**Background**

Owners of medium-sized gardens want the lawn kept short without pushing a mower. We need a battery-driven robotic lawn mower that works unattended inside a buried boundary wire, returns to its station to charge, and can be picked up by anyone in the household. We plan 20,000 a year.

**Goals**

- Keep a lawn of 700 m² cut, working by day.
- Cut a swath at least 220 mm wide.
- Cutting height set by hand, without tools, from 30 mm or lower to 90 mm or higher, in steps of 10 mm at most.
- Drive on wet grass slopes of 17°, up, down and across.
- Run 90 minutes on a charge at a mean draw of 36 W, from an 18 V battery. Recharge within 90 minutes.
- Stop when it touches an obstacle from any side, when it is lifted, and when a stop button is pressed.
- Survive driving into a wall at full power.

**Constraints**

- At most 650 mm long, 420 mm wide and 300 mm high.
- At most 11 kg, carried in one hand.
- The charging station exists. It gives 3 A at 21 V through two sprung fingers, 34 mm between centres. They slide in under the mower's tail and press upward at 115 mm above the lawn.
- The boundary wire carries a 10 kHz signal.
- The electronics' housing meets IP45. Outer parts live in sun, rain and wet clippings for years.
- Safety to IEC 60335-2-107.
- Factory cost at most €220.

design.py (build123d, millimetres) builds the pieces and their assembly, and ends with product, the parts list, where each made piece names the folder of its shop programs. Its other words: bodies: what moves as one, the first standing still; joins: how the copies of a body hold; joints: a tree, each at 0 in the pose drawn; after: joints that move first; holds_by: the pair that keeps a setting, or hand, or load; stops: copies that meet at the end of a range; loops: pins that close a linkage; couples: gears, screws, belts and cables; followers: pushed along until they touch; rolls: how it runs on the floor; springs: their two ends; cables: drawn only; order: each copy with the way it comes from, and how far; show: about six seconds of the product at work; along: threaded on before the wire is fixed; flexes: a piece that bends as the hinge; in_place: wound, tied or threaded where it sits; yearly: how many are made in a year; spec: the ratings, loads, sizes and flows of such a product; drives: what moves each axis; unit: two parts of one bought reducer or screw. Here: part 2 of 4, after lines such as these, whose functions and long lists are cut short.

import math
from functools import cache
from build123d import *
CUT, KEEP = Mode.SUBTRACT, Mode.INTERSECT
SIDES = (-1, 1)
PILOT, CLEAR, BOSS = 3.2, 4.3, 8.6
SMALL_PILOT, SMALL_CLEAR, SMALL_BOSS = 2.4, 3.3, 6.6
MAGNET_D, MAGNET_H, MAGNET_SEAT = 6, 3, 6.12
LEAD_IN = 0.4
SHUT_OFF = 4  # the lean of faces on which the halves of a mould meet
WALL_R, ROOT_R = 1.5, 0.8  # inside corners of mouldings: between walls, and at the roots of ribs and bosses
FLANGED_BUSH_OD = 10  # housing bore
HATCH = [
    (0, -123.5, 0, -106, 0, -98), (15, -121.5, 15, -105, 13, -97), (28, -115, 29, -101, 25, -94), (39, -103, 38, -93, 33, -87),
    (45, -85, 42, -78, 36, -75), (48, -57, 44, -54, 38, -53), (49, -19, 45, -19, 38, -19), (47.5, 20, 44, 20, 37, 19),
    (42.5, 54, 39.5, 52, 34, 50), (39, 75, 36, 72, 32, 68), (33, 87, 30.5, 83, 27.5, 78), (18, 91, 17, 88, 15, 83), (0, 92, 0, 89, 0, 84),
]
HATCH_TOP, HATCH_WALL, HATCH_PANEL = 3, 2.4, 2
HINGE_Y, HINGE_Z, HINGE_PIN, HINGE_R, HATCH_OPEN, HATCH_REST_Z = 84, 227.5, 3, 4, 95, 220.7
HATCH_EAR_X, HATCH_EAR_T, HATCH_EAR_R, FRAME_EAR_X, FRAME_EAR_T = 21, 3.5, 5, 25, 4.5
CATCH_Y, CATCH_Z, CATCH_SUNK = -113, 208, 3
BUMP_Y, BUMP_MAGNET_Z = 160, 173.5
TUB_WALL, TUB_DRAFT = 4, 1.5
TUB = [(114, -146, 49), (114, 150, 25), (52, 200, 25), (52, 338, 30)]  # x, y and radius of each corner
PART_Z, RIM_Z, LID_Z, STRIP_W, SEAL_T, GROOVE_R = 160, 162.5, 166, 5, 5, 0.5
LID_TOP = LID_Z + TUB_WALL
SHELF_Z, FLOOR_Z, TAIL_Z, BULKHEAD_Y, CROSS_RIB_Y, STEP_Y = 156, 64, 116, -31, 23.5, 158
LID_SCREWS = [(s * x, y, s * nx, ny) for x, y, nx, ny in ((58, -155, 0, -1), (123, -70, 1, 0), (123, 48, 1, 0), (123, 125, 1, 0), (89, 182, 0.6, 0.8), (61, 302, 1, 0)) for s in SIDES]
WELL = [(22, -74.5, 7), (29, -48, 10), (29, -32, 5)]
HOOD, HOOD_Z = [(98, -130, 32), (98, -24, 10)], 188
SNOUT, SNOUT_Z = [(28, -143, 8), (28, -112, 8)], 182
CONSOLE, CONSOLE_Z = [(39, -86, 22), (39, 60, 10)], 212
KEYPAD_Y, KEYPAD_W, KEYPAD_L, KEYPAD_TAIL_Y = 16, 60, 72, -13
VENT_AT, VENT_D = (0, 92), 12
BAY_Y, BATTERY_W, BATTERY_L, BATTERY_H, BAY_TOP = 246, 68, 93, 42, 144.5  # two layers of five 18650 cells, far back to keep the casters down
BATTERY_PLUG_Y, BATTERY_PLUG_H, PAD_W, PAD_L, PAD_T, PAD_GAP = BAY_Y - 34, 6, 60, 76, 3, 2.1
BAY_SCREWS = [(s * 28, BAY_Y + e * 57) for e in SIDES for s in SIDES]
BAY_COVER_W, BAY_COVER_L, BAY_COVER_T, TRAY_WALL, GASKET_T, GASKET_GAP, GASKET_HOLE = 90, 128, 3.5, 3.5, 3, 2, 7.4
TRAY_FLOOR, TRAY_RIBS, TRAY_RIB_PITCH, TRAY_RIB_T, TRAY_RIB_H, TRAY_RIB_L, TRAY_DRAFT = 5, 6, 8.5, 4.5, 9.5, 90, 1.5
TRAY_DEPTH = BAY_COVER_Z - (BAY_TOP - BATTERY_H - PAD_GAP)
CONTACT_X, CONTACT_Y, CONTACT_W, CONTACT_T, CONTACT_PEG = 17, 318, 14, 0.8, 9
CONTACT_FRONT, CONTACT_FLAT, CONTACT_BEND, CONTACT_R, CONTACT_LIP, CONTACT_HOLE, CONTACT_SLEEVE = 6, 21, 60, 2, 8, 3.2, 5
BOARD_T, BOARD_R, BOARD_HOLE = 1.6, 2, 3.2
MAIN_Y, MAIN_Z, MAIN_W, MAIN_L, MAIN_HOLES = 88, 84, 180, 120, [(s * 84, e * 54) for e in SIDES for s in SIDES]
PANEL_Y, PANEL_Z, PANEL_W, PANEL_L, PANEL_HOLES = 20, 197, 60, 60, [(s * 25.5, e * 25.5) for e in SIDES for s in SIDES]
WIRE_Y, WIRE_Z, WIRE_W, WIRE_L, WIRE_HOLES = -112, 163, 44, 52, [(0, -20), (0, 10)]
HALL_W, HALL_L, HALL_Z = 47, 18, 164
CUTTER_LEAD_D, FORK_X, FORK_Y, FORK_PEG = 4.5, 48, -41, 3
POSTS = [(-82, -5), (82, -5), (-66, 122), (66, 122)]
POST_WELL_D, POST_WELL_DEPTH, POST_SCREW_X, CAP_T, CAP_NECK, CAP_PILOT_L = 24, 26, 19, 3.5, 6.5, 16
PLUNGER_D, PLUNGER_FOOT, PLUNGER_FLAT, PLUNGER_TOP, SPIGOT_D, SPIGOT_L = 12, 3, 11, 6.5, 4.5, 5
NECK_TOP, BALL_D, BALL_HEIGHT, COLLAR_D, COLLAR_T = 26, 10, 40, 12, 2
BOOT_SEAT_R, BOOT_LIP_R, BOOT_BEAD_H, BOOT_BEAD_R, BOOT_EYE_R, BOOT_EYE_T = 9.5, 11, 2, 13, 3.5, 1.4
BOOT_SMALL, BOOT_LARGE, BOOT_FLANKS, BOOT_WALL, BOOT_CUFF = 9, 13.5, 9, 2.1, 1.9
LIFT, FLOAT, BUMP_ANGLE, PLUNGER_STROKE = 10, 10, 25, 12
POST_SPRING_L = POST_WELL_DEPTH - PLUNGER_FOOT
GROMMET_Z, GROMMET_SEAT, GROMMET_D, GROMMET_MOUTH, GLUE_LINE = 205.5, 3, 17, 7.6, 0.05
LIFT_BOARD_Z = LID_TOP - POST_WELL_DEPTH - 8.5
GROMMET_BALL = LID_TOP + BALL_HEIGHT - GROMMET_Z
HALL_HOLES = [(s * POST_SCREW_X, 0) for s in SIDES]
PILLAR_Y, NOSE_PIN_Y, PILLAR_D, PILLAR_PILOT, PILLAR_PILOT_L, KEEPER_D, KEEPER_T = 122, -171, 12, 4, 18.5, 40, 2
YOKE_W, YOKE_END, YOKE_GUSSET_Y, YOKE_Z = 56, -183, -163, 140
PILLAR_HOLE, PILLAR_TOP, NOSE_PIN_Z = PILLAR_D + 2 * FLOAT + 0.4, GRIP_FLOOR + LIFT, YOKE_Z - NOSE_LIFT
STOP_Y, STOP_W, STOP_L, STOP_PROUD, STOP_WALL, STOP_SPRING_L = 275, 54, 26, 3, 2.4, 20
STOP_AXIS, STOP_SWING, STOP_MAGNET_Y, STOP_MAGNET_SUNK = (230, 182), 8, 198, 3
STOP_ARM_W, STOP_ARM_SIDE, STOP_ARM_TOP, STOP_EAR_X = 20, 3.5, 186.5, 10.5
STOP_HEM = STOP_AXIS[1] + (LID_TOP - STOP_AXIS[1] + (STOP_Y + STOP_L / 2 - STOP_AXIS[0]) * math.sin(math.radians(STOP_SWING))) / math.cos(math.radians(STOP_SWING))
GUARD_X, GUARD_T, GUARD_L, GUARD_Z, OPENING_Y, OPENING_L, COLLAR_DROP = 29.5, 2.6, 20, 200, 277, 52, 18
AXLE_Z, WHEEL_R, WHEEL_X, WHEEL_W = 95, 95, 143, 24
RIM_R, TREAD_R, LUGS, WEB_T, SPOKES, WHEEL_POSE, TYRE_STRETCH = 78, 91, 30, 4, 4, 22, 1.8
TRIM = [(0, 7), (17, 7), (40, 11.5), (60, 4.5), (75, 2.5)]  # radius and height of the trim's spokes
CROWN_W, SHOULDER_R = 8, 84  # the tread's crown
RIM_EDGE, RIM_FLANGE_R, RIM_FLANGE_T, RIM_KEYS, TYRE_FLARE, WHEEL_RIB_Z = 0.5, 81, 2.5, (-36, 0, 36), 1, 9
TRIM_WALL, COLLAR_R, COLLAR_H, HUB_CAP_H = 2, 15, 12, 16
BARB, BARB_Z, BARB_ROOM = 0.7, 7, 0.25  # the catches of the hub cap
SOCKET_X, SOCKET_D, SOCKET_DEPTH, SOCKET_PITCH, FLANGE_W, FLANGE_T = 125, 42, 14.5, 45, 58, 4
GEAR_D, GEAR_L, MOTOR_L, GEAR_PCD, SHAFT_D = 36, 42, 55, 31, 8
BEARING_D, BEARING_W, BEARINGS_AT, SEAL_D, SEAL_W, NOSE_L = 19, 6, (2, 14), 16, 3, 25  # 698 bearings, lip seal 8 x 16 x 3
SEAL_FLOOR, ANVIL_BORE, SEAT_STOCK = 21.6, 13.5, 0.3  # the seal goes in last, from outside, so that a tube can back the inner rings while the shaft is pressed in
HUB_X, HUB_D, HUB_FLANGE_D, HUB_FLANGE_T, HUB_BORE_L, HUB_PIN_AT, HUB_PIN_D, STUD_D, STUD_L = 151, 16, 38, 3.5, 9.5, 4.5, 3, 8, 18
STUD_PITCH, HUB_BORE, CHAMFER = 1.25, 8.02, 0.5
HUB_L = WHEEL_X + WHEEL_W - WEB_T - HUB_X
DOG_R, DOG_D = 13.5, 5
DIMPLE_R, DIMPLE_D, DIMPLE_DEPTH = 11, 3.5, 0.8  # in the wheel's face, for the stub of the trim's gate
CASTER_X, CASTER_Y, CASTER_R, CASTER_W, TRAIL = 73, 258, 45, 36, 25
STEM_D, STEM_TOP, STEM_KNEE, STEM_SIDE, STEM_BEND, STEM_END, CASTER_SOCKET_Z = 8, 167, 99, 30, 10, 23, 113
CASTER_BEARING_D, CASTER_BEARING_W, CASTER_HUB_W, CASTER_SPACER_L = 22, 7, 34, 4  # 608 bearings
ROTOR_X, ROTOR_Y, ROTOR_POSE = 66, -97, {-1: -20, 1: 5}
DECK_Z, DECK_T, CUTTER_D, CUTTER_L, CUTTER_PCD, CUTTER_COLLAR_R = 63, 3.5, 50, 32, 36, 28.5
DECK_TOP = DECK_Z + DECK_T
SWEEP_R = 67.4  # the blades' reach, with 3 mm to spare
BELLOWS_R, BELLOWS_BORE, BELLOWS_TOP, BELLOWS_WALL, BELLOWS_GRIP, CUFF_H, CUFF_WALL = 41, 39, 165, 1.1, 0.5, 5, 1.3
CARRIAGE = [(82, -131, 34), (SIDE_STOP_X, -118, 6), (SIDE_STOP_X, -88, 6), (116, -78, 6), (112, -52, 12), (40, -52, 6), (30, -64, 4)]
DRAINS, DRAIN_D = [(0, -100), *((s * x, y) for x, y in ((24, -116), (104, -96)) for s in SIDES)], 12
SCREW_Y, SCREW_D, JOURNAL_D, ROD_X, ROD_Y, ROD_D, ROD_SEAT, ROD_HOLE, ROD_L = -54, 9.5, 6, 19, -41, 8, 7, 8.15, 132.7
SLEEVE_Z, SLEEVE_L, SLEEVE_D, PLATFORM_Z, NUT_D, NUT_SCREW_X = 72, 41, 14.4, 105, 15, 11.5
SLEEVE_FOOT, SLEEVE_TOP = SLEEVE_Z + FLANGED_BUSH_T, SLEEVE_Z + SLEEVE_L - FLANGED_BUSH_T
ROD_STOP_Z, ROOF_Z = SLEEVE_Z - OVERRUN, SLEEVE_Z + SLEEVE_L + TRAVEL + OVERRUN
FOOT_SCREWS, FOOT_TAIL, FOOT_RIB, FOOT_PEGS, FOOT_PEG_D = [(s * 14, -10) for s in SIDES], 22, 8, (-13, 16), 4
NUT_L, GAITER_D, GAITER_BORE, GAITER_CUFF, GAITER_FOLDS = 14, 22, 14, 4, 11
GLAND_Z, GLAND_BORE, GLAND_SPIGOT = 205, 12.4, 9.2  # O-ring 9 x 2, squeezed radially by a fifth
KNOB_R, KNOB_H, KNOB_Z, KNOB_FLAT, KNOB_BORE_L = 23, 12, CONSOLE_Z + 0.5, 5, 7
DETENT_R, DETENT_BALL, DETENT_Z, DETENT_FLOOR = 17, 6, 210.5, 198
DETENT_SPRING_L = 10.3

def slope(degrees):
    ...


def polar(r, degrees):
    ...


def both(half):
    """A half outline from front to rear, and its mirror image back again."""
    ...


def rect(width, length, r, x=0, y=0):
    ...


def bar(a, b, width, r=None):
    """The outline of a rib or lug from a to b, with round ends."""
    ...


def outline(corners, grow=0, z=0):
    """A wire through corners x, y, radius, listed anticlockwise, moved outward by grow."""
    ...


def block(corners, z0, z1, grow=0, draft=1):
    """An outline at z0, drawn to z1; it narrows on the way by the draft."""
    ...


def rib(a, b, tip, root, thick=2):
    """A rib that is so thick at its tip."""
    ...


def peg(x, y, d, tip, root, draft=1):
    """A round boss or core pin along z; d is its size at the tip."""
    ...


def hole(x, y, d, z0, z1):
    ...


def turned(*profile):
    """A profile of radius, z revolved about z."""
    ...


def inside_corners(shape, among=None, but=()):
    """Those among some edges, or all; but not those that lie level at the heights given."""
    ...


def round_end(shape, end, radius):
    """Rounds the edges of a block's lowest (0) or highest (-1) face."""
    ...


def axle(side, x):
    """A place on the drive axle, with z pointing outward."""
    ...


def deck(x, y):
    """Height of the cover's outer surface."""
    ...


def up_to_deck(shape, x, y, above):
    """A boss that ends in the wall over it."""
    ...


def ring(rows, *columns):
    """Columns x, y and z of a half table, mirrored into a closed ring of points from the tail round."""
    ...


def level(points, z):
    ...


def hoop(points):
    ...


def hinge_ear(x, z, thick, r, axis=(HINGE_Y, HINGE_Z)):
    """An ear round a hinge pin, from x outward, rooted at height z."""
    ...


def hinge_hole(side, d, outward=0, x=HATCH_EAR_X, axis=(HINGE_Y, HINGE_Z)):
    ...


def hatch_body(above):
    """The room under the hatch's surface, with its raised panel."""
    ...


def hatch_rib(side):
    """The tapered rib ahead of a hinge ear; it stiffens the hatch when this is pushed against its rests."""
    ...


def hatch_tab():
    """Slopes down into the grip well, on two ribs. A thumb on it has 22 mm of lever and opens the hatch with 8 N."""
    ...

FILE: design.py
@cache
def make_hatch():
    inside = HATCH_TOP - HATCH_WALL / 2
    with BuildPart() as p:
        add(Solid.extrude(Face(hoop(level(ring(HATCH, 0, 1), 200))), (0, 0, 60)))
        add(hatch_body(HATCH_TOP), mode=KEEP)
        add(hatch_body(HATCH_TOP - HATCH_WALL), mode=CUT)
        add([hatch_rib(s) & hatch_body(inside - 0.4) for s in SIDES])
        fillet(inside_corners(p.part, p.edges(Select.LAST)), HATCH_WALL / 4)
        add([hinge_ear(s * HATCH_EAR_X, 244, HATCH_EAR_T, HATCH_EAR_R) & hatch_body(inside - 0.2) for s in SIDES])
        add(hatch_tab())
        add(up_to_deck(peg(0, CATCH_Y, MAGNET_D + 3.4, CATCH_Z, 240), 0, CATCH_Y, inside))
        add([hinge_hole(s, HINGE_PIN + 0.25) for s in SIDES] + [hole(0, CATCH_Y, MAGNET_SEAT, CATCH_Z, CATCH_Z + CATCH_SUNK + MAGNET_H), peg(0, CATCH_Y, 4.8, deck(0, CATCH_Y), CATCH_Z + 2)], mode=CUT)
    return p.part


def stop_cap(inset):
    """The stop button's cap, or the room so far inside it."""
    return up_to_deck(block(rect(STOP_W, STOP_L, 8, 0, STOP_Y), STOP_HEM, 220, -inset), 0, STOP_Y, STOP_PROUD - inset)


def stop_arm(side, top, end):
    """The arm from the magnet to the cap; or its channel, within walls so thick at the sides, top and rear end."""
    front, rear = STOP_MAGNET_Y - 7 + side, STOP_Y - STOP_L / 2 + 1.5 - end
    width = STOP_ARM_W - 2 * side
    return block([(width / 2, front, 0.45 * width), (width / 2, rear, 0.5), (-width / 2, rear, 0.5), (-width / 2, front, 0.45 * width)], STOP_HEM, STOP_ARM_TOP - top)


def stop_hole(side, d, outward=0):
    return hinge_hole(side, d, outward, STOP_ARM_W / 2 - STOP_ARM_SIDE, STOP_AXIS)


def make_stop_button():
    """At rest the magnet's boss stands on the lid, 8.3 mm over its sensor (17 mT). A press on the cap lifts it 4.5 mm (6 mT), until the cap's hem meets the lid."""
    seat_z, magnet_z, roof = LID_TOP + STOP_SPRING_L, LID_TOP + STOP_MAGNET_SUNK, STOP_ARM_TOP - STOP_WALL
    with BuildPart() as p:
        add(stop_cap(0))
        fillet(p.faces().sort_by(Axis.Z)[-1].edges(), 1.5)
        add(stop_arm(0, 0, 0))
        add([stop_cap(STOP_WALL), stop_arm(STOP_ARM_SIDE, STOP_WALL, 1.5)], mode=CUT)
        fillet(inside_corners(p.part), STOP_WALL / 2)
        spring_seat = [peg(0, STOP_Y, 9.2, seat_z - 5, 220, 0.5), *(rib((s * 5, STOP_Y), (s * 8, STOP_Y), seat_z, 220, 1.6) for s in SIDES)]
        add([up_to_deck(shape, 0, STOP_Y, STOP_PROUD - STOP_WALL / 2) for shape in spring_seat] + [peg(0, STOP_MAGNET_Y, MAGNET_D + 3.4, LID_TOP, roof + 1)])
        add([peg(0, STOP_Y, 5, deck(0, STOP_Y) + STOP_PROUD - 3.2, seat_z - 5, 0.6), hole(0, STOP_MAGNET_Y, MAGNET_SEAT, LID_TOP, magnet_z + MAGNET_H), peg(0, STOP_MAGNET_Y, 4.6, roof, magnet_z, 0.6)]
            + [stop_hole(s, HINGE_PIN + 0.25) for s in SIDES], mode=CUT)
    return p.part


# ---------------------------------------------------------------- Chassis

def well(grow):
    """The pocket over the cutters in which the carriage's tower rises."""
    return block(both(WELL), SHELF_Z - 16, ROOF_Z + grow, grow)


def bay(grow):
    return block(rect(BATTERY_W + 0.6, BATTERY_L + 0.6, 3, 0, BAY_Y), BAY_TOP + grow, TAIL_Z - 10, grow, -1)


@cache
def tub_body(inset, top=PART_Z):
    """The tub as a solid, or the room so far inside it: a shelf over the cutters, a deep middle and a raised tail."""
    side = [(-170, 180, 5), (-170, SHELF_Z, 5), (BULKHEAD_Y, SHELF_Z, 3), (BULKHEAD_Y + 2.5, FLOOR_Z, 11), (STEP_Y - 1.5, FLOOR_Z, 11), (STEP_Y, TAIL_Z, 3), (365, TAIL_Z, 5), (365, 180, 5)]
    body = block(both(TUB), top, FLOOR_Z - 5, (top - PART_Z) * slope(TUB_DRAFT) - inset, TUB_DRAFT) & Solid.extrude(Plane.YZ.offset(-130) * Face(outline(side, -inset)), (260, 0, 0))
    return body.cut(well(inset), bay(inset))


def socket_screws():
    return [(a * SOCKET_PITCH / 2, b * SOCKET_PITCH / 2) for a in SIDES for b in SIDES]


def socket():
    """The ribbed socket of a drive cartridge; its face lies on z = 0."""
    ribs = [rib(polar(SOCKET_D / 2 + 2, a), polar(29 if a % 90 else 26.5, a), 0 if a % 90 else -2, -SOCKET_DEPTH, 2.2) for a in range(0, 360, 45)]
    return peg(0, 0, SOCKET_D + 7, 0, -SOCKET_DEPTH).fuse(*(peg(x, y, BOSS, 0, -SOCKET_DEPTH) for x, y in socket_screws()), *ribs)


def socket_bores():
    return [peg(0, 0, SOCKET_D - 0.4, -SOCKET_DEPTH - 4, 0, 0.6)] + [hole(x, y, PILOT, 0, -13) for x, y in socket_screws()]


def ring_groove(bore, cord):
    """For an O-ring between flat faces: squeezes it by a quarter."""
    inner, outer, deep = bore / 2 - 0.1, bore / 2 + 1.3 * cord, 0.75 * cord
    return turned((inner, 0), (outer, 0), (outer - 0.1, deep), (inner + 0.1, deep))


def lug_outline(x, y, nx, ny):
    return bar((x - 5 * nx, y - 5 * ny), (x, y), 11, 5)


def lead_in(x, y, d, z, way, size=0.8):
    """The chamfer at the mouth of a hole that runs up (1) or down (-1) from z."""
    return peg(x, y, d - 0.4, z + way * (size + 0.2), z, 45)


def yoke_room(inset):
    """The yoke as a solid, or the room so far inside it; it is open at the front."""
    front, rear = YOKE_END - 2 * inset, TUB[0][1] - 1 - inset
    return block(rect(YOKE_W - 2 * inset, rear - front, 1, 0, (front + rear) / 2), YOKE_Z + inset, PART_Z, draft=-1)


def over_yoke():
    """All that lies over the yoke's two gussets."""
    low, high, front = YOKE_Z + TUB_WALL + 1, PART_Z + 1, YOKE_END - 5
    side = Wire.make_polygon([(-YOKE_W, y, z) for y, z in ((front, low), (YOKE_GUSSET_Y, low), (YOKE_GUSSET_Y + (high - low) * slope(35), high), (front, high))])
    return Solid.extrude(Face(side), (2 * YOKE_W, 0, 0))


def yoke():
    """A forked shelf that hangs from the tub's flange between two gussets."""
    notch = block(rect(PILLAR_HOLE, 2 * PILLAR_HOLE, PILLAR_HOLE / 2 - 0.1, 0, NOSE_PIN_Y - PILLAR_HOLE / 2), YOKE_Z + TUB_WALL + 1, YOKE_Z, draft=-0.6)
    return yoke_room(0).cut(over_yoke(), round_end(yoke_room(TUB_WALL), 0, ROOT_R), notch)


def wire_screws():
    return [(x, WIRE_Y + y) for x, y in WIRE_HOLES]


@cache
def make_tub():
    floor, tail, roof, flange = FLOOR_Z + TUB_WALL, TAIL_Z + TUB_WALL, ROOF_Z + TUB_WALL, PART_Z - 3
    board = [(x, MAIN_Y + y) for x, y in MAIN_HOLES]
    cross_ribs = [(CROSS_RIB_Y, MAIN_Z + 8), (MAIN_Y, MAIN_Z - 3), (MAIN_Y - 30, MAIN_Z), (MAIN_Y + 47, MAIN_Z)]  # the last two bear the board under its sockets
    long_rib_z, foot_rib_z, caster_rib_z = MAIN_Z - 4, FLOOR_Z + 13, TAIL_Z + 4
    with BuildPart() as p:
        add([tub_body(0), block(both(TUB), PART_Z, flange, 4) - block(both(TUB), PART_Z + 1, PART_Z - 4, -2, 0), block(both(TUB), PART_Z, RIM_Z) - well(0)])
        fillet(inside_corners(p.part, but=[flange, ROOF_Z]), WALL_R)
        fillet(inside_corners(p.part, but=[ROOF_Z]), ROOT_R)
        add([block(lug_outline(*at), PART_Z, flange) for at in LID_SCREWS])
        for s in SIDES:  # caster sockets, each on an ear and two ribs
            add([block(bar((s * 60, CASTER_Y), (s * CASTER_X, CASTER_Y), 20, 9), PART_Z, flange), peg(s * CASTER_X, CASTER_Y, 15, CASTER_SOCKET_Z, PART_Z - 1, 0.8)])
            add([rib((s * (CASTER_X - 5), CASTER_Y + e * 3), (s * 50, CASTER_Y + e * 16), caster_rib_z, PART_Z - 1, 2.4) for e in SIDES])
            fillet(inside_corners(p.part, p.edges(Select.LAST), but=[flange, caster_rib_z]).filter_by(lambda e: e.distance_to((s * CASTER_X, CASTER_Y, PART_Z - 20)) < 9), ROOT_R)
        add([peg(x, y, BOSS, z, PART_Z - 1) for x, y, *_ in LID_SCREWS for z in (LID_Z, LID_Z - 17)])
        add([axle(s, SOCKET_X) * socket() for s in SIDES])
        fillet(inside_corners(p.part, p.edges(Select.LAST)), ROOT_R)
        add(tub_body(TUB_WALL, LID_Z), mode=CUT)
        fillet(inside_corners(p.part, p.edges(Select.LAST)), WALL_R)
        add(well(TUB_WALL).split(Plane.XY.offset(SHELF_Z + 1), Keep.TOP) - well(0))
        fillet(inside_corners(p.part, p.edges(Select.LAST)), ROOT_R)
        ribs = [rib((x, CROSS_RIB_Y), (x, STEP_Y - 3), long_rib_z, floor - 1) for x in (-40, 40)] + [rib((x, BULKHEAD_Y), (x, CROSS_RIB_Y), foot_rib_z, floor - 1, 2.6) for x, _ in FOOT_SCREWS]
        add([rib((-109, y), (109, y), z, floor - 1) for y, z in cross_ribs] + [r & tub_body(TUB_WALL / 2) for r in ribs])
        fillet(inside_corners(p.part, p.edges(Select.LAST), but=[long_rib_z, foot_rib_z, *(z for _, z in cross_ribs)]), ROOT_R)
        add([peg(x, y, SMALL_BOSS, MAIN_Z, floor - 1) for x, y in board] + [peg(x, y, BOSS, FLOOR_Z + 16, floor - 1) for x, y in FOOT_SCREWS]
            + [peg(x, y, BOSS, TAIL_Z + 14, tail - 1) for x, y in BAY_SCREWS] + [peg(s * ROD_X, ROD_Y, ROD_D + 5, ROOF_Z + ROD_SEAT + 2.5, roof - 1) for s in SIDES]
            + [peg(0, SCREW_Y, GLAND_BORE - 0.4, GLAND_Z, roof - 1), peg(0, SCREW_Y, GLAND_SPIGOT - 0.1, CONSOLE_Z, roof, 0.5)]
            + [peg(x, y, SMALL_BOSS, z, SHELF_Z + 2) for x, y in wire_screws() for z in (WIRE_Z, SHELF_Z - 4)] + [rib((-18, y), (18, y), WIRE_Z, PART_Z - 1) for _, y in wire_screws()[1:]]
            + [peg(0, y, BOSS, floor + 2.5, floor - 1) for y in FOOT_PEGS] + [rib((0, CONTACT_Y - 4), (0, CONTACT_Y + 13), TAIL_Z - 3, TAIL_Z + 1)]
            + [peg(s * CONTACT_X, CONTACT_Y + CONTACT_PEG, 2.9, TAIL_Z - 1.5, TAIL_Z + 1) for s in SIDES] + [yoke()])
        add([peg(s * FORK_X + e * (CUTTER_LEAD_D + FORK_PEG + 0.2) / 2, FORK_Y, FORK_PEG, PART_Z + 9, PART_Z - 1) for s in SIDES for e in SIDES])  # the cutter leads are tied into these forks
        add([axle(s, SOCKET_X) * bore for s in SIDES for bore in socket_bores()], mode=CUT)
        add([hole(x, y, PILOT, LID_Z, LID_Z - 14) for x, y, *_ in LID_SCREWS] + [hole(x, y, SMALL_PILOT, MAIN_Z, floor) for x, y in board]
            + [hole(x, y, PILOT, FLOOR_Z, FLOOR_Z + 13.5) for x, y in FOOT_SCREWS] + [hole(x, y, PILOT, TAIL_Z, TAIL_Z + 11.5) for x, y in BAY_SCREWS]
            + [hole(s * ROD_X, ROD_Y, ROD_HOLE, ROOF_Z, ROOF_Z + ROD_SEAT) for s in SIDES] + [peg(0, SCREW_Y, JOURNAL_D + 0.15, CONSOLE_Z, ROOF_Z, 0.5)]
            + [peg(s * ROTOR_X, ROTOR_Y, 2 * BELLOWS_R, SHELF_Z, SHELF_Z + TUB_WALL, 0.6) for s in SIDES]
            + [hole(s * CONTACT_X, CONTACT_Y, CONTACT_SLEEVE + 0.1, TAIL_Z - 1, tail + 1) for s in SIDES] + [peg(0, BATTERY_PLUG_Y, 18, BAY_TOP + 4, BAY_TOP - 1)]
            + [hole(x, y, SMALL_PILOT, WIRE_Z, WIRE_Z - 8.5) for x, y in wire_screws()] + [peg(0, y, FOOT_PEG_D + 0.1, FLOOR_Z + 3.6, FLOOR_Z) for y in FOOT_PEGS], mode=CUT)
        add([lead_in(s * ROD_X, ROD_Y, ROD_HOLE, ROOF_Z, 1, 1) for s in SIDES] + [lead_in(0, SCREW_Y, JOURNAL_D + 0.5, ROOF_Z, 1, 0.5)]
            + [lead_in(s * ROTOR_X, ROTOR_Y, 2 * BELLOWS_R + 0.1, SHELF_Z + TUB_WALL, -1, 0.6) for s in SIDES], mode=CUT)
        add([caster_bore(s) for s in SIDES] + [Pos(s * CONTACT_X, CONTACT_Y, TAIL_Z) * ring_groove(8, 1.5) for s in SIDES], mode=CUT)
    return p.part


def caster_bore(side):
    mid = (CASTER_SOCKET_Z + PART_Z) / 2
    return Pos(side * CASTER_X, CASTER_Y) * turned((0, CASTER_SOCKET_Z), (4.97, CASTER_SOCKET_Z), (4.97, CASTER_SOCKET_Z + 7), (4.7, mid), (4.97, PART_Z - 7), (4.97, PART_Z), (0, PART_Z))


def lid_humps(inset):
    """The hood over the cutter motors, the snout over the wire pickups and the console under the hatch, or the room in them."""
    humps = [block(both(corners), LID_Z, z - inset, -inset, 3) for corners, z in ((HOOD, HOOD_Z), (SNOUT, SNOUT_Z), (CONSOLE, CONSOLE_Z))]
    return [round_end(h, -1, 6 - inset) for h in humps]


def lid_pockets():
    """The wells of the four posts and the detent's pocket, sunk into the lid from outside."""
    return [peg(x, y, POST_WELL_D, LID_TOP - POST_WELL_DEPTH, LID_TOP, 0.55) for x, y in POSTS] + [peg(0, SCREW_Y - DETENT_R, DETENT_BALL + 0.1, DETENT_FLOOR, CONSOLE_Z, 0.5)]


def cap_screws():
    return [(x + s * POST_SCREW_X, y) for x, y in POSTS for s in SIDES]


def hall_boards():
    """The four posts, collision and stop: the middle of each board's upper face."""
    return [(x, y, LIFT_BOARD_Z) for x, y in POSTS] + [(0, BUMP_Y, HALL_Z), (0, STOP_MAGNET_Y, HALL_Z)]


def pillar():
    """With four gussets that stay under the grip well's floor."""
    gussets = [rib(polar(5, a), polar(14, a), 182, LID_Z + 1, 2.4).split(Plane((*polar(7, a), 182), z_dir=(*polar(1, a), 0.8)), Keep.BOTTOM) for a in range(0, 360, 90)]
    return Pos(0, PILLAR_Y) * peg(0, 0, PILLAR_D, PILLAR_TOP, LID_Z + 1, 0.5).fuse(*gussets)


def pillar_core():
    return peg(0, PILLAR_Y, 6, PILLAR_TOP - PILLAR_PILOT_L - 2.5, LID_Z)


def stop_mount():
    """The stop button's two ears, its two guards with their gussets, and the pilot of its spring."""
    shapes = [peg(0, STOP_Y, 10.4, LID_TOP + 4, LID_Z + 1)]
    for s in SIDES:
        shapes += [hinge_ear(s * STOP_EAR_X, LID_Z + 2, FRAME_EAR_T, HINGE_R, STOP_AXIS), block(rect(GUARD_T, GUARD_L, 1, s * GUARD_X, STOP_Y), GUARD_Z, LID_Z + 1, draft=-0.6)]
        shapes += [rib((s * (GUARD_X + 1), y), (s * (GUARD_X + 12), y), 182, LID_Z + 1, 2.4).split(Plane((s * (GUARD_X + 2), y, 181), z_dir=(s, 0, 1.2)), Keep.BOTTOM) for y in (STOP_Y - 6, STOP_Y + 6)]
    return shapes


@cache
def make_lid():
    well_z, ceiling, gland, lip_z = LID_TOP - POST_WELL_DEPTH - 2.5, CONSOLE_Z - TUB_WALL, GLAND_Z - 3, RIM_Z + 0.5
    groove = outline(both(TUB), -TUB_WALL / 2, LID_Z)
    panel = [(x, PANEL_Y + y) for x, y in PANEL_HOLES]
    halls = [(x + s * POST_SCREW_X, y, z) for x, y, z in hall_boards() for s in SIDES]
    with BuildPart() as p:
        add([block(both(TUB), LID_Z, LID_TOP, 3.4), *lid_humps(0)])
        fillet(inside_corners(p.part), WALL_R)
        add(lid_humps(TUB_WALL), mode=CUT)
        add([block(both(TUB), LID_Z, z, a) - block(both(TUB), LID_Z + 1, PART_Z, b, -1) for z, a, b in ((PART_Z + 0.6, 3.4, 0.7), (lip_z, -TUB_WALL - 0.7, -6.6))])  # the seal's groove
        fillet(inside_corners(p.part).filter_by(lambda e: e.distance_to(groove) < STRIP_W / 2 + 0.5), GROOVE_R)
        add([peg(x, y, POST_WELL_D + 5, well_z, LID_Z + 1, 0.55) for x, y in POSTS]
            + [rib((-108, 76), (108, 76), LID_Z - 6, LID_Z + 1)] + [rib((-46, y), (46, y), LID_Z - 5, LID_Z + 1) for y in (STOP_AXIS[0], STOP_Y + STOP_L / 2)])
        fillet(inside_corners(p.part, but=[lip_z]), ROOT_R)
        add([block(lug_outline(*at), LID_Z, LID_TOP) for at in LID_SCREWS])
        add([peg(x, y, SMALL_BOSS, LIFT_BOARD_Z, LID_Z + 1, 0.6) for x, y in cap_screws()]
            + [peg(x, y, SMALL_BOSS, z, LID_Z + 1) for x, y, _ in halls[8:] for z in (HALL_Z, LID_TOP + 4.5)] + [peg(x, y, SMALL_BOSS, PANEL_Z, ceiling + 1) for x, y in panel]
            + [peg(0, SCREW_Y - DETENT_R, DETENT_BALL + 4.4, DETENT_FLOOR - 2.5, ceiling + 1), peg(0, SCREW_Y, GLAND_BORE + 5, gland, ceiling + 1)])
        add([rib((x + s * 15, y), (x + s * POST_SCREW_X, y), well_z + 1, LID_Z + 1, 4) for x, y in POSTS for s in SIDES])
        add(stop_mount())
        fillet(inside_corners(p.part, p.edges(Select.LAST)).filter_by(lambda e: abs(e.center().X) > STOP_W / 2), ROOT_R)  # the guards
        add(pillar())
        add(lid_pockets(), mode=CUT)
        add([hole(x, y, CLEAR, LID_Z, LID_TOP) for x, y, *_ in LID_SCREWS] + [hole(x, y, SMALL_PILOT, LID_TOP, LID_TOP - CAP_PILOT_L) for x, y in cap_screws()]
            + [hole(x, y, SMALL_PILOT, z, z + (15.5 if z < HALL_Z else 8.5)) for x, y, z in halls] + [hole(x, y, SMALL_PILOT, PANEL_Z, ceiling) for x, y in panel]
            + [hole(0, SCREW_Y, GLAND_SPIGOT + 0.3, ceiling, CONSOLE_Z), peg(0, SCREW_Y, GLAND_BORE, ceiling, gland, 0.5), lead_in(0, SCREW_Y, GLAND_BORE + 0.1, gland, 1)]
            + [hole(*VENT_AT, VENT_D, LID_Z, LID_TOP), block(rect(22, 6, 1, 0, KEYPAD_TAIL_Y), ceiling - 1, CONSOLE_Z + 1)]
            + [peg(0, PILLAR_Y, PILLAR_PILOT - 0.2, PILLAR_TOP - PILLAR_PILOT_L, PILLAR_TOP, 0.55), pillar_core(), peg(0, STOP_Y, 6.4, LID_TOP, LID_TOP + 4)]
            + [stop_hole(s, HINGE_PIN - 0.02) for s in SIDES], mode=CUT)
    return p.part


def make_chassis_seal():
    """A sponge strip stuck into the lid's groove, its ends butted and glued. Drawn before the tub's rim squeezes it by 30%, with 40 N on each screw; its underside lies on z = 0."""
    with BuildPart() as p:
        extrude(Face(outline(both(TUB), (STRIP_W - TUB_WALL) / 2), [outline(both(TUB), -(STRIP_W + TUB_WALL) / 2)]), amount=SEAL_T, dir=(0, 0, 1))
    return p.part


def bay_screws():
    return [(x, y - BAY_Y) for x, y in BAY_SCREWS]


def tray(grow, floor=0):
    """The room for the pack's lower layer, or the same grown by a wall and a floor."""
    return block(rect(BATTERY_W + 0.6, BATTERY_L + 0.6, 3, 0, 0), -TRAY_DEPTH - floor, 0, grow, -TRAY_DRAFT)


def make_battery_cover():
    """A die-cast tray with a ribbed floor and flange, narrow enough for the casters to swing past. With the pack it keeps them down when the mower backs up a slope.
    Its sealing face lies on z = 0; four collars limit the gasket's squeeze."""
    rib_z, floor, half = -BAY_COVER_T - 6, -TRAY_DEPTH - TRAY_FLOOR, (TRAY_RIB_L - TRAY_RIB_T) / 2
    with BuildPart() as p:
        add([block(rect(BAY_COVER_W, BAY_COVER_L, 9), 0, -BAY_COVER_T, draft=2), tray(TRAY_WALL, TRAY_FLOOR)])
        fillet(p.faces().sort_by(Axis.Z)[0].edges(), TRAY_WALL)
        add([block(bar((x, e * BATTERY_L / 2), (x, e * (BAY_COVER_L / 2 - 3)), 2), rib_z, -1, draft=-TRAY_DRAFT) for x in (-20, 0, 20) for e in SIDES])
        with GridLocations(TRAY_RIB_PITCH, 0, TRAY_RIBS, 1):
            add(block(bar((0, -half), (0, half), TRAY_RIB_T), floor - TRAY_RIB_H, floor + 1, draft=-TRAY_DRAFT))
        add(tray(0), mode=CUT)
        fillet(inside_corners(p.part, but=[rib_z]), ROOT_R)
        add([peg(x, y, 7, GASKET_GAP, -1) for x, y in bay_screws()])
        add([peg(x, y, CLEAR, GASKET_GAP, -BAY_COVER_T, 1.5) for x, y in bay_screws()], mode=CUT)
    return p.part


def gasket_outlines():
    return rect(BAY_COVER_W, BAY_COVER_L + 2, 9), rect(BATTERY_W + 4, BATTERY_L + 4, 4)


def make_battery_gasket():
    """Closed-cell sponge, drawn before the cover squeezes it by a third, with 90 N on each screw."""
    edge, window = gasket_outlines()
    with BuildPart() as p:
        extrude(Face(outline(edge), [outline(window)]), amount=GASKET_T, dir=(0, 0, 1))
        with Locations(*bay_screws()):
            Hole(GASKET_HOLE / 2)
    return p.part


def make_battery_pad():
    """Holds the pack up in its bay; drawn before the cover squeezes it by 30%."""
    with BuildPart() as p:
        extrude(Face(outline(rect(PAD_W, PAD_L, 5))), amount=PAD_T, dir=(0, 0, 1))
    return p.part


def bent_strip(start, flat, angle, radius, lip, thick):
    """The side view of a strip along x whose end is bent up."""
    with BuildSketch(Plane.XZ) as s:
        with BuildLine():
            Line((start, thick / 2), (flat, thick / 2))
            bend = JernArc((flat, thick / 2), (1, 0), radius + thick / 2, angle)
            PolarLine(bend @ 1, lip, angle)
        trace(line_width=thick)
    return s.sketch


def make_contact():
    with BuildPart() as p:
        extrude(bent_strip(-CONTACT_FRONT, CONTACT_FLAT, CONTACT_BEND, CONTACT_R, CONTACT_LIP, CONTACT_T), amount=CONTACT_W / 2, both=True)
        with Locations((0, 0), (CONTACT_PEG, 0)):
            Hole(CONTACT_HOLE / 2)
    return p.part


def circuit_board(width, length, holes):
    with BuildPart() as p:
        with BuildSketch():
            RectangleRounded(width, length, BOARD_R)
            with Locations(*holes):
                Circle(BOARD_HOLE / 2, mode=CUT)
        extrude(amount=BOARD_T)
    return p.part


def make_main_board():
    return circuit_board(MAIN_W, MAIN_L, MAIN_HOLES)


def make_panel_board():
    return circuit_board(PANEL_W, PANEL_L, PANEL_HOLES)


def make_wire_board():
    return circuit_board(WIRE_W, WIRE_L, WIRE_HOLES)


def make_hall_board():
    return circuit_board(HALL_W, HALL_L, HALL_HOLES)


def make_tail_board():
    """The Hall boards' blank, with a pickup for the boundary wire; glued under the lid, its parts all on the lower face."""
    return circuit_board(HALL_W, HALL_L, HALL_HOLES)


# ---------------------------------------------------------------- Shell posts; z = 0 is the top of the lid

def make_plunger():
    foot, r, spigot = -POST_WELL_DEPTH, PLUNGER_D / 2, SPIGOT_D / 2 - GLUE_LINE
    with BuildPart() as p:
        with BuildSketch(Plane.XZ):
            Polygon((MAGNET_SEAT / 2, foot), (11.8, foot), (11.7, foot + PLUNGER_FOOT), (r + 0.15, foot + PLUNGER_FOOT), (r - 0.12, PLUNGER_TOP), (spigot, PLUNGER_TOP),
                    (spigot, PLUNGER_TOP + SPIGOT_L - 0.6), (spigot - 0.4, PLUNGER_TOP + SPIGOT_L), (0, PLUNGER_TOP + SPIGOT_L), (0, PLUNGER_TOP - 2.5),
                    (2.4, PLUNGER_TOP - 2.5), (2.7, foot + MAGNET_H), (MAGNET_SEAT / 2, foot + MAGNET_H), align=None)
        revolve(axis=Axis.Z)
        split(bisect_by=Plane((PLUNGER_FLAT, 0, foot), z_dir=(1, 0, slope(2))), keep=Keep.BOTTOM)  # the gate lies on this flat, clear of the well
    return p.part


def make_post_cap():
    """Guides the plunger, seats its spring and seals the well with an O-ring. Its skirt stops the plunger when one side of the shell is lifted alone.
    The boot's bead lies in the groove under its lip."""
    skirt, ledge = PLUNGER_STROKE - POST_SPRING_L, CAP_T + BOOT_BEAD_H
    with BuildPart() as p:
        add(block([(0, -19, 14), (30, 0, 4), (0, 19, 14), (-30, 0, 4)], 0, CAP_T))
        add([turned((9.3, 0), (11.9, 0), (11.7, skirt), (9.5, skirt)),
             turned((0, CAP_T), (BOOT_SEAT_R, CAP_T), (BOOT_SEAT_R, ledge), (BOOT_LIP_R, ledge), (BOOT_LIP_R, CAP_NECK - LEAD_IN), (BOOT_LIP_R - LEAD_IN, CAP_NECK), (0, CAP_NECK))])
        add([peg(0, 0, PLUNGER_D + 0.3, CAP_NECK, 0, 0.5), ring_groove(26, 1.5)], mode=CUT)
        with Locations(*[(s * POST_SCREW_X, 0) for s in SIDES]):
            Hole(SMALL_CLEAR / 2)
    return p.part


def make_post_neck():
    """The rubber column, 75 Shore A, that bends when the shell meets something: 1 N for each mm at the ball."""
    low, high, r = PLUNGER_TOP, NECK_TOP, SPIGOT_D / 2
    with BuildPart() as p:
        with BuildSketch(Plane.XZ):
            Polygon((r, low), (PLUNGER_D / 2, low), (PLUNGER_D / 2, high), (r, high), (r, high - SPIGOT_L), (0, high - SPIGOT_L), (0, low + SPIGOT_L), (r, low + SPIGOT_L), align=None)
        revolve(axis=Axis.Z)
    return p.part


def ball_core():
    return peg(0, 0, 4.4, BALL_HEIGHT - 2.5, BALL_HEIGHT + 30)

def make_post_head():
    r, top = SPIGOT_D / 2 - GLUE_LINE, NECK_TOP + COLLAR_T
    with BuildPart() as p:
        add(turned((0, NECK_TOP - SPIGOT_L), (r - 0.4, NECK_TOP - SPIGOT_L), (r, NECK_TOP - SPIGOT_L + 0.6), (r, NECK_TOP), (COLLAR_D / 2 - 0.1, NECK_TOP), (COLLAR_D / 2 + 0.03, NECK_TOP + 0.4),
                   (COLLAR_D / 2 + 0.03, top), (2.9, top), (2.1, top + 1.4), (2.1, BALL_HEIGHT), (0, BALL_HEIGHT)))
        with Locations((0, 0, BALL_HEIGHT)):
            Sphere(BALL_D / 2, rotation=(0, 0, 90))
        add(ball_core(), mode=CUT)
    return p.part


def folds(low, high, small, large, flanks):
    """The zigzag of a bellows, as radius and z."""
    return [(large if k % 2 else small, low + (high - low) * k / flanks) for k in range(flanks + 1)]


def post_boot_folds():
    return folds(CAP_NECK + 1, NECK_TOP - 0.5, BOOT_LARGE, BOOT_SMALL, BOOT_FLANKS)


def post_boot_inside():
    """Drawn before cap and collar stretch its ends."""
    bore, ledge, cuff, top = BOOT_SEAT_R - 0.45, CAP_T + BOOT_BEAD_H, COLLAR_D / 2 - 0.3, NECK_TOP + COLLAR_T
    return [(bore, CAP_T), (bore, ledge), (BOOT_LIP_R + 0.3, ledge), *post_boot_folds(), (cuff, NECK_TOP), (cuff, top), (BOOT_EYE_R, top), (BOOT_EYE_R, top + BOOT_EYE_T)]


def make_post_boot():
    """Its bead snaps under the cap's lip and its eye lies on the head's collar, so the folds open as the plunger rises."""
    inside, cuff, top = post_boot_inside(), COLLAR_D / 2 - 0.3 + BOOT_CUFF, NECK_TOP + COLLAR_T
    with BuildPart() as p:
        with BuildSketch(Plane.XZ):
            Polygon((BOOT_BEAD_R, CAP_T), (BOOT_BEAD_R, CAP_T + BOOT_BEAD_H), *[(r + BOOT_WALL, z) for r, z in post_boot_folds()], (cuff, top - 1), (cuff, top + LEAD_IN),
                    (COLLAR_D / 2, top + BOOT_EYE_T), *inside[::-1], align=None)
        revolve(axis=Axis.Z)
    return p.part


def make_grommet():
    """Its groove starts at z = 0. The post's ball snaps into it from below; it only has to draw the plunger up against its spring."""
    ball, r, mouth = GROMMET_BALL, GROMMET_D / 2, GROMMET_MOUTH / 2
    with BuildPart() as p:
        with BuildSketch(Plane.XZ):
            Polygon((7.5, -2), (r + 3, -2), (r + 3, 0), (r, 0), (r, GROMMET_SEAT), (r + 2.5, GROMMET_SEAT), (r + 2.3, GROMMET_SEAT + 0.8), (r, GROMMET_SEAT + 2.4), (7, ball + 2.5), (4, ball + 6.3), (0, ball + 7),
                    (0, ball), (mouth, ball), (mouth, ball - 3.3), align=None)
            with Locations((0, ball)):
                Circle(BALL_D / 2, mode=CUT)
        revolve(axis=Axis.Z)
    return p.part


def coil(outer, wire, length):
    """A compression spring at its fitted length."""
    with BuildPart() as p:
        with BuildSketch():
            Circle(outer / 2)
            Circle(outer / 2 - wire, mode=CUT)
        extrude(amount=length)
    return p.part


# Springs: outer diameter, wire, fitted length, free length, active coils
POST_SPRING, STOP_SPRING, DETENT_SPRING = (16, 1, POST_SPRING_L, 31, 5), (13, 0.9, STOP_SPRING_L, 28, 5), (5.6, 0.8, DETENT_SPRING_L, 13, 6)


def make_post_spring():
    return coil(*POST_SPRING[:3])


def make_stop_spring():
    return coil(*STOP_SPRING[:3])


def make_detent_spring():
    return coil(*DETENT_SPRING[:3])


# ---------------------------------------------------------------- Drive wheels; z points outward along the axle

def gear_screws():
    return [polar(GEAR_PCD / 2, a) for a in range(0, 360, 90)]


def flange_casting():
    """The motor flange with its stepped bore as cored."""
    seat_r, seal_r, shoulder, floor = BEARING_D / 2 - SEAT_STOCK, SEAL_D / 2 - SEAT_STOCK, BEARINGS_AT[1] + BEARING_W - SEAT_STOCK, SEAL_FLOOR + SEAT_STOCK
    with BuildPart() as p:
        add(block(rect(FLANGE_W, FLANGE_W, 6.5), 0, FLANGE_T, draft=2))
        add([turned((0, 1), (12.5, 1), (12.1, NOSE_L), (0, NOSE_L)), turned((GEAR_D / 2 + 0.1, 0), (GEAR_D / 2 + 0.4, -8), (SOCKET_D / 2 - 0.7, -8), (SOCKET_D / 2 - 0.3, -7), (SOCKET_D / 2 - 0.1, 0))])
        add([rib(polar(12, a), polar(24, a), 14, 1, 2).split(Plane((*polar(12, a), 14), z_dir=(*polar(1, a), 1.3)), Keep.BOTTOM) for a in range(45, 360, 90)])
        add(turned((0, 0), (seat_r, 0), (seat_r - 0.4, shoulder), (ANVIL_BORE / 2 + 0.1, shoulder), (ANVIL_BORE / 2, floor), (seal_r - 0.15, floor), (seal_r, NOSE_L), (0, NOSE_L)), mode=CUT)
        add(ring_groove(43, 2), mode=CUT)
        add([peg(x, y, d, FLANGE_T, 0, 1.5) for d, spots in ((CLEAR, socket_screws()), (3.3, gear_screws())) for x, y in spots], mode=CUT)
    return p.part


def make_motor_flange():
    """Carries the gearbox behind z = 0, and two 698 bearings and the lip seal in its nose."""
    seat_r, seal_r, shoulder = BEARING_D / 2, SEAL_D / 2, BEARINGS_AT[1] + BEARING_W
    with BuildPart() as p:
        add(flange_casting())
        with BuildSketch(Plane.XZ):
            Polygon((0, 0), (seat_r + LEAD_IN, 0), (seat_r, LEAD_IN), (seat_r, shoulder), (0, shoulder), align=None)
            Polygon((0, SEAL_FLOOR), (seal_r, SEAL_FLOOR), (seal_r, NOSE_L - LEAD_IN), (seal_r + LEAD_IN, NOSE_L), (0, NOSE_L), align=None)
        revolve(axis=Axis.Z, mode=CUT)
    return p.part


def dogs():
    return [polar(DOG_R, a) for a in range(45, 360, 90)]


def dimples():
    """One for each way in which the trim goes on."""
    return [polar(DIMPLE_R, a) for a in range(0, 360, 360 // SPOKES)]


def make_wheel_hub():
    r, bore, flange, end = HUB_FLANGE_D / 2, HUB_BORE / 2, HUB_L - HUB_FLANGE_T, HUB_L + STUD_L
    with BuildPart() as p:
        with BuildSketch(Plane.XZ):
            Polygon((bore + LEAD_IN, 0), (HUB_D / 2 - CHAMFER, 0), (HUB_D / 2, CHAMFER), (HUB_D / 2, flange), (r - CHAMFER, flange), (r, flange + CHAMFER), (r, HUB_L - CHAMFER), (r - CHAMFER, HUB_L),
                    (STUD_D / 2, HUB_L), (STUD_D / 2, end - 2 * CHAMFER), (STUD_D / 2 - 2 * CHAMFER, end), (0, end), (0, HUB_BORE_L), (bore, HUB_BORE_L), (bore, LEAD_IN), align=None)
        revolve(axis=Axis.Z)
        add([hole(x, y, DOG_D, flange, HUB_L) for x, y in dogs()], mode=CUT)
        with Locations((0, 0, HUB_PIN_AT)):
            Cylinder(HUB_PIN_D / 2, HUB_D + 2, rotation=(0, 90, 0), mode=CUT)
    return p.part


def wheel_pockets(grow):
    """The dished panels between the spokes."""
    corners = [(33, -6, 4), (61, -29, 6), (70, 0, 40), (61, 29, 6), (33, 6, 4)]
    return [Rot(0, 0, 360 * (k + 0.5) / SPOKES) * block([(x, y, r + 2.5) for x, y, r in corners], WHEEL_W, WHEEL_W - 9 - grow, grow - 1.5, 18) for k in range(SPOKES)]


def rim_keys(inward=1):
    """Ribs across the rim that drive the tyre; they lie parallel, for the mould's two slides."""
    def reach(r, y):
        return math.sqrt(r * r - y * y)

    return [block(bar((s * reach(RIM_R - inward, y), y), (s * reach(RIM_R + 0.5, y), y), 3), 1, WHEEL_W - 1, draft=0) for y in RIM_KEYS for s in SIDES]


def rim_bed(r):
    """From flange to flange, as radius and z."""
    near, far = RIM_EDGE + RIM_FLANGE_T, WHEEL_W - RIM_FLANGE_T
    return [(RIM_FLANGE_R, near - 0.5), (RIM_R, near), (r, near), (r, far), (RIM_R, far), (RIM_FLANGE_R, far + 0.5)]


@cache
def make_wheel():
    """The tyre is stretched into its bed between two flanges, and keyed by ribs."""
    web, bed = WHEEL_W - WEB_T, list(dict.fromkeys(rim_bed(RIM_R)))
    with BuildPart() as p:
        with BuildSketch(Plane.XZ):
            Polygon((STUD_D / 2 + 0.1, web), (RIM_R - 3.8, web), (RIM_R - 3.4, RIM_EDGE), (RIM_FLANGE_R, RIM_EDGE), *bed, (RIM_FLANGE_R, WHEEL_W), (STUD_D / 2 + 0.1, WHEEL_W), align=None)
        revolve(axis=Axis.Z)
        add([turned((20, web + 1), (20.2, 8), (22.8, 8), (23, web + 1)), *wheel_pockets(3)])
        add([rib(polar(22, a), polar(RIM_R - 3, a), WHEEL_RIB_Z, web + 1, 2.2) for a in range(0, 360, 360 // SPOKES)])
        add(wheel_pockets(0), mode=CUT)
        fillet(inside_corners(p.part, but=[WHEEL_RIB_Z]), WALL_R)
        add(rim_keys() + [peg(x, y, DOG_D - 0.3, web - 3, web + 1) for x, y in dogs()])
        add([peg(x, y, DIMPLE_D, WHEEL_W - DIMPLE_DEPTH, WHEEL_W, 45) for x, y in dimples()], mode=CUT)
    return p.part


@cache
def make_tyre():
    """Its bore is drawn before the rim's bed stretches it; its lips flare clear of the flanges."""
    near, far, lip = (WHEEL_W - CROWN_W) / 2, (WHEEL_W + CROWN_W) / 2, RIM_FLANGE_R + TYRE_FLARE
    with BuildPart() as p:
        with BuildSketch(Plane.XZ) as section:
            Polygon((lip, 0), (SHOULDER_R, 0), (TREAD_R, near - 1), (TREAD_R, far + 1), (SHOULDER_R, WHEEL_W), (lip, WHEEL_W), *rim_bed(RIM_R - TYRE_STRETCH)[::-1], align=None)
            fillet(section.vertices().group_by(Axis.X)[0], WALL_R)
        revolve(axis=Axis.Z)
        with BuildSketch(Plane.XZ.offset(-3), mode=Mode.PRIVATE) as lug:
            Polygon((SHOULDER_R - 1, 1), (SHOULDER_R + 2.5, 1), (WHEEL_R - 0.05, near), (WHEEL_R - 0.05, far), (SHOULDER_R + 2.5, WHEEL_W - 1), (SHOULDER_R - 1, WHEEL_W - 1), align=None)
        with PolarLocations(0, LUGS, WHEEL_POSE % (360 / LUGS)):
            add(Solid.extrude(lug.sketch.face(), (0, -6, 0)))
        add(rim_keys(4), mode=CUT)
    return p.part


def trim_spokes(inset):
    """The trim's spokes as solids, or the room so far inside them."""
    crown = turned(*[(r, z - inset) for r, z in TRIM], (TRIM[-1][0] + 8, -3), (0, -3))
    spoke = block([(13, -13, 3), (74, -9, 6), (74, 9, 6), (13, 13, 3)], 0, 14, -inset, 4) & crown
    return [Rot(0, 0, 360 * k / SPOKES) * spoke for k in range(SPOKES)]


def trim_windows():
    return [Rot(0, 0, 360 * k / SPOKES) * block([(23, -7, 2), (64, -4, 2), (64, 4, 2), (23, 7, 2)], 14, 0) for k in range(SPOKES)]


def barb_windows():
    """A window under each of the collar's barbs lets the mould's core form its ledge."""
    band = turned((COLLAR_R - 2.3, 0), (COLLAR_R + 0.15, 0), (COLLAR_R, BARB_Z), (COLLAR_R - 1.9, BARB_Z))
    return [Rot(0, 0, a) * (band & block(rect(10, 7.6, 0.5, COLLAR_R), 0, BARB_Z, draft=3)) for a in range(45, 360, 90)]


@cache
def make_wheel_trim():
    barb = turned((COLLAR_R - BARB, BARB_Z), (COLLAR_R + 1, BARB_Z), (COLLAR_R + 1, BARB_Z + 2.4), (COLLAR_R, BARB_Z + 2.4), (COLLAR_R - BARB, BARB_Z + 0.8)) & block(rect(10, 6, 0.5, COLLAR_R), BARB_Z, COLLAR_H)
    with BuildPart() as p:
        add(trim_spokes(0))
        add(trim_spokes(TRIM_WALL), mode=CUT)
        add(peg(0, 0, 2 * COLLAR_R + 4.4, COLLAR_H, 0))
        add([peg(0, 0, 2 * COLLAR_R - 0.2, TRIM_WALL, COLLAR_H, 0.6), *trim_windows(), *barb_windows()], mode=CUT)
        with PolarLocations(0, 4, 45):
            add(barb)
        Hole(STUD_D / 2 + 0.25)
    return p.part


def hub_cap_inside():
    return [(COLLAR_R - 2.1, 4.5), (COLLAR_R - 2.3, COLLAR_H + 0.4), (COLLAR_R - 4, HUB_CAP_H - 1.5), (0, HUB_CAP_H - 1.5)]


def make_hub_cap():
    """Its bead snaps under the four barbs in the trim's collar."""
    bead, neck = COLLAR_R - 0.15, COLLAR_R - BARB - 0.1
    with BuildPart() as p:
        with BuildSketch(Plane.XZ):
            Polygon((neck, 4.5), (bead, BARB_Z - 1), (bead, BARB_Z - BARB_ROOM), (neck, BARB_Z - BARB_ROOM), (neck, BARB_Z + 2), (bead, BARB_Z + 3.2), (bead, COLLAR_H), (COLLAR_R + 0.8, COLLAR_H),
                    (COLLAR_R + 0.6, COLLAR_H + 1.2), (COLLAR_R - 3, HUB_CAP_H), (0, HUB_CAP_H), *hub_cap_inside()[::-1], align=None)
        revolve(axis=Axis.Z)
    return p.part


# ---------------------------------------------------------------- Casters

def stem_path():
    """The stem's corners: down the swivel, out to the side, down and back to the axle."""
    return [(0, 0, STEM_TOP), (0, 0, STEM_KNEE), (STEM_SIDE, 0, STEM_KNEE), (STEM_SIDE, TRAIL, CASTER_R), (-STEM_END, TRAIL, CASTER_R)]


def make_caster_stem():
    with BuildPart() as p:
        with BuildLine():
            FilletPolyline(*stem_path(), radius=STEM_BEND)
        with BuildSketch(Plane.XY.offset(STEM_TOP)):
            Circle(STEM_D / 2)
        sweep()
        chamfer(p.faces().filter_by(GeomType.PLANE).edges(), CHAMFER)
    return p.part


def make_caster_wheel():
    half, hub, seat_r = CASTER_W / 2, CASTER_HUB_W / 2, CASTER_BEARING_D / 2
    with BuildPart() as p:
        with BuildSketch(Plane.XZ):
            with BuildLine():
                ThreePointArc((CASTER_R, 0), (CASTER_R - 0.5, half / 2), (CASTER_R - 1.8, half))
                Polyline((CASTER_R - 1.8, half), (CASTER_R - 4, half), (CASTER_R - 4.2, 1.7), (seat_r + 3, 1.7), (seat_r + 2.8, hub), (seat_r + LEAD_IN, hub), (seat_r + GLUE_LINE + 0.07, hub - LEAD_IN),
                         (seat_r + GLUE_LINE, hub - CASTER_BEARING_W), (seat_r - 1, hub - CASTER_BEARING_W), (seat_r - 1.1, 0), (CASTER_R, 0))
            make_face()
        revolve(axis=Axis.Z)
        add([rib(polar(seat_r + 2.2, a), polar(CASTER_R - 3.5, a), half - 2, 0, 2) for a in range(15, 360, 30)])
        fillet(inside_corners(p.part, but=[half - 2, hub - CASTER_BEARING_W]), WALL_R)
        mirror(about=Plane.XY)
    return p.part


# ---------------------------------------------------------------- Cutters

def cutter_screws(side):
    return [(side * ROTOR_X + x, ROTOR_Y + y) for x, y in (polar(CUTTER_PCD / 2, a) for a in (90, 210, 330))]


def tower(inset):
    return block(rect(41, 32, 6, 0, SCREW_Y - 1), DECK_Z, PLATFORM_Z - inset, -inset)


def tower_notch():
    """Room for the foot plate under the tower and its sleeves."""
    return block(both([(21, SCREW_Y - 9, 1), (29, ROD_Y - 8, 4), (29, ROD_Y + 12, 4)]), SLEEVE_FOOT, DECK_Z - 1, draft=-SHUT_OFF)


def sleeve_core(side):
    """Cored from both ends."""
    return Pos(side * ROD_X, ROD_Y) * turned((0, SLEEVE_FOOT), (4.75, SLEEVE_FOOT), (4.2, SLEEVE_Z + SLEEVE_L / 2), (4.75, SLEEVE_TOP), (0, SLEEVE_TOP))


@cache
def carriage_casting():
    """Carries both cutter motors and is their heat sink."""
    with BuildPart() as p:
        add(block(both(CARRIAGE), DECK_Z, DECK_TOP + 6, draft=2))
        add(block(both(CARRIAGE), DECK_TOP + 6, DECK_TOP, -2.6, 3), mode=CUT)
        for s in SIDES:  # a collar for each bellows
            add(Pos(s * ROTOR_X, ROTOR_Y) * turned((CUTTER_D / 2 + 0.4, DECK_Z + 1), (CUTTER_COLLAR_R + 0.1, DECK_Z + 1), (CUTTER_COLLAR_R - 0.1, DECK_TOP + CUFF_H), (CUTTER_D / 2 + 0.9, DECK_TOP + CUFF_H)))
        add([tower(0)] + [block(bar((s * 10, ROTOR_Y - 31), (s * 10, SCREW_Y - 16), 3), DECK_Z + 1, DECK_TOP + 11, draft=1.5) for s in SIDES])
        add(tower(3), mode=CUT)
        add(tower_notch(), mode=CUT)
        add([peg(s * ROD_X, ROD_Y, SLEEVE_D, SLEEVE_TOP, SLEEVE_FOOT, 0.8) for s in SIDES] + [peg(s * NUT_SCREW_X, SCREW_Y, SMALL_BOSS - 0.4, PLATFORM_Z - 8, PLATFORM_Z - 1, 2) for s in SIDES])
        add([peg(s * ROD_X, ROD_Y, SLEEVE_D + 1.3, SLEEVE_FOOT, PLATFORM_Z - 2, 1.5) & tower(2) for s in SIDES])
        add([sleeve_core(s) for s in SIDES] + [peg(0, SCREW_Y, NUT_D + 0.2, PLATFORM_Z, PLATFORM_Z - 4, 2)] + [peg(s * ROTOR_X, ROTOR_Y, 16.1, DECK_TOP, DECK_Z, 2) for s in SIDES]
            + [peg(x, y, 3.3, DECK_TOP, DECK_Z, 2) for s in SIDES for x, y in cutter_screws(s)] + [Pos(s * ROTOR_X, ROTOR_Y, DECK_TOP) * Rot(180, 0, 0) * ring_groove(43, 2) for s in SIDES], mode=CUT)
        add([peg(x, y, DRAIN_D, DECK_Z, DECK_TOP, 2) for x, y in DRAINS], mode=CUT)  # water and clippings fall through
    return p.part


def make_carriage():
    with BuildPart() as p:
        add(carriage_casting())
        add([hole(s * ROD_X, ROD_Y, FLANGED_BUSH_OD, SLEEVE_FOOT, SLEEVE_TOP) for s in SIDES] + [hole(s * NUT_SCREW_X, SCREW_Y, 3, PLATFORM_Z - 8, PLATFORM_Z) for s in SIDES], mode=CUT)
    return p.part


def make_foot_plate():
    """Closes the height guide from below, located in the tub by two pegs. Its ribs and its long tail bear the screw's thrust, 450 N for each N m, when the knob is forced against a stop."""
    under = FLOOR_Z - TUB_WALL
    with BuildPart() as p:
        add(block(both([(7, SCREW_Y - 9, 7), (26, ROD_Y - 3, 7), (24, FOOT_TAIL, 4)]), FLOOR_Z, under, draft=2))
        add([block(bar((s * x, y), (s * x, FOOT_TAIL - 4), 2.4), under - FOOT_RIB, under + 1, draft=-1.5) for x, y in ((7, SCREW_Y), (21, ROD_Y + 1)) for s in SIDES])
        add([peg(s * ROD_X, ROD_Y, ROD_D + 4.6, ROD_STOP_Z, FLOOR_Z - 1) for s in SIDES] + [peg(0, SCREW_Y, NUT_D, SLEEVE_Z, FLOOR_Z - 1)])
        add([rib((s * (ROD_X - 4), ROD_Y - 2.5), (s * 5, SCREW_Y + 3), SLEEVE_Z - GAITER_CUFF, FLOOR_Z - 1) for s in SIDES] + [peg(0, y, FOOT_PEG_D - 0.2, FLOOR_Z + 3, FLOOR_Z - 1, 3) for y in FOOT_PEGS])
        add([peg(s * ROD_X, ROD_Y, ROD_HOLE - 0.05, ROD_STOP_Z - ROD_SEAT, ROD_STOP_Z) for s in SIDES] + [peg(0, SCREW_Y, JOURNAL_D + 0.1, FLOOR_Z - 1, SLEEVE_Z, 0.8)]
            + [peg(x, y, CLEAR, FLOOR_Z, under, 1.5) for x, y in FOOT_SCREWS], mode=CUT)
        add([Pos(s * ROTOR_X, ROTOR_Y, FLOOR_Z) * turned((0, -15), (SWEEP_R + 0.3, -15), (SWEEP_R, 0), (SWEEP_R + 0.3, 15), (0, 15)) for s in SIDES], mode=CUT)
    return p.part


def make_guide_rod():
    with BuildPart() as p:
        Cylinder(ROD_D / 2, ROD_L, align=(Align.CENTER, Align.CENTER, Align.MIN))
        chamfer(p.edges().filter_by(GeomType.CIRCLE), CHAMFER)
    return p.part


def knob_bore():
    return peg(0, 0, JOURNAL_D + 0.02, KNOB_BORE_L, 0, 0.6).split(Plane((KNOB_FLAT - JOURNAL_D / 2 + 0.01, 0, KNOB_BORE_L), z_dir=(1, 0, slope(0.6))), Keep.BOTTOM)


def make_knob():
    """A fluted dish; the dimple under its pointer rib takes the detent ball."""
    with BuildPart() as p:
        with BuildSketch(Plane.XZ):
            Polygon((0, 0), (KNOB_R - 1, 0), (KNOB_R - 1.4, KNOB_H), (KNOB_R - 3.6, KNOB_H), (KNOB_R - 3.9, 3.2), (5.7, 3.2), (5.5, KNOB_BORE_L + 2), (0, KNOB_BORE_L + 2), align=None)
        revolve(axis=Axis.Z)
        add([peg(*polar(KNOB_R - 1.7, a), 3, KNOB_H, 0) for a in range(0, 360, 20)] + [rib((0, -5.5), (0, 3.5 - KNOB_R), KNOB_H - 4, 2, 2)])
        add([knob_bore(), Solid.make_cone(2.6, 0, 1.5, Plane((0, -DETENT_R, 0)))], mode=CUT)
        Hole(1.6)
    return p.part
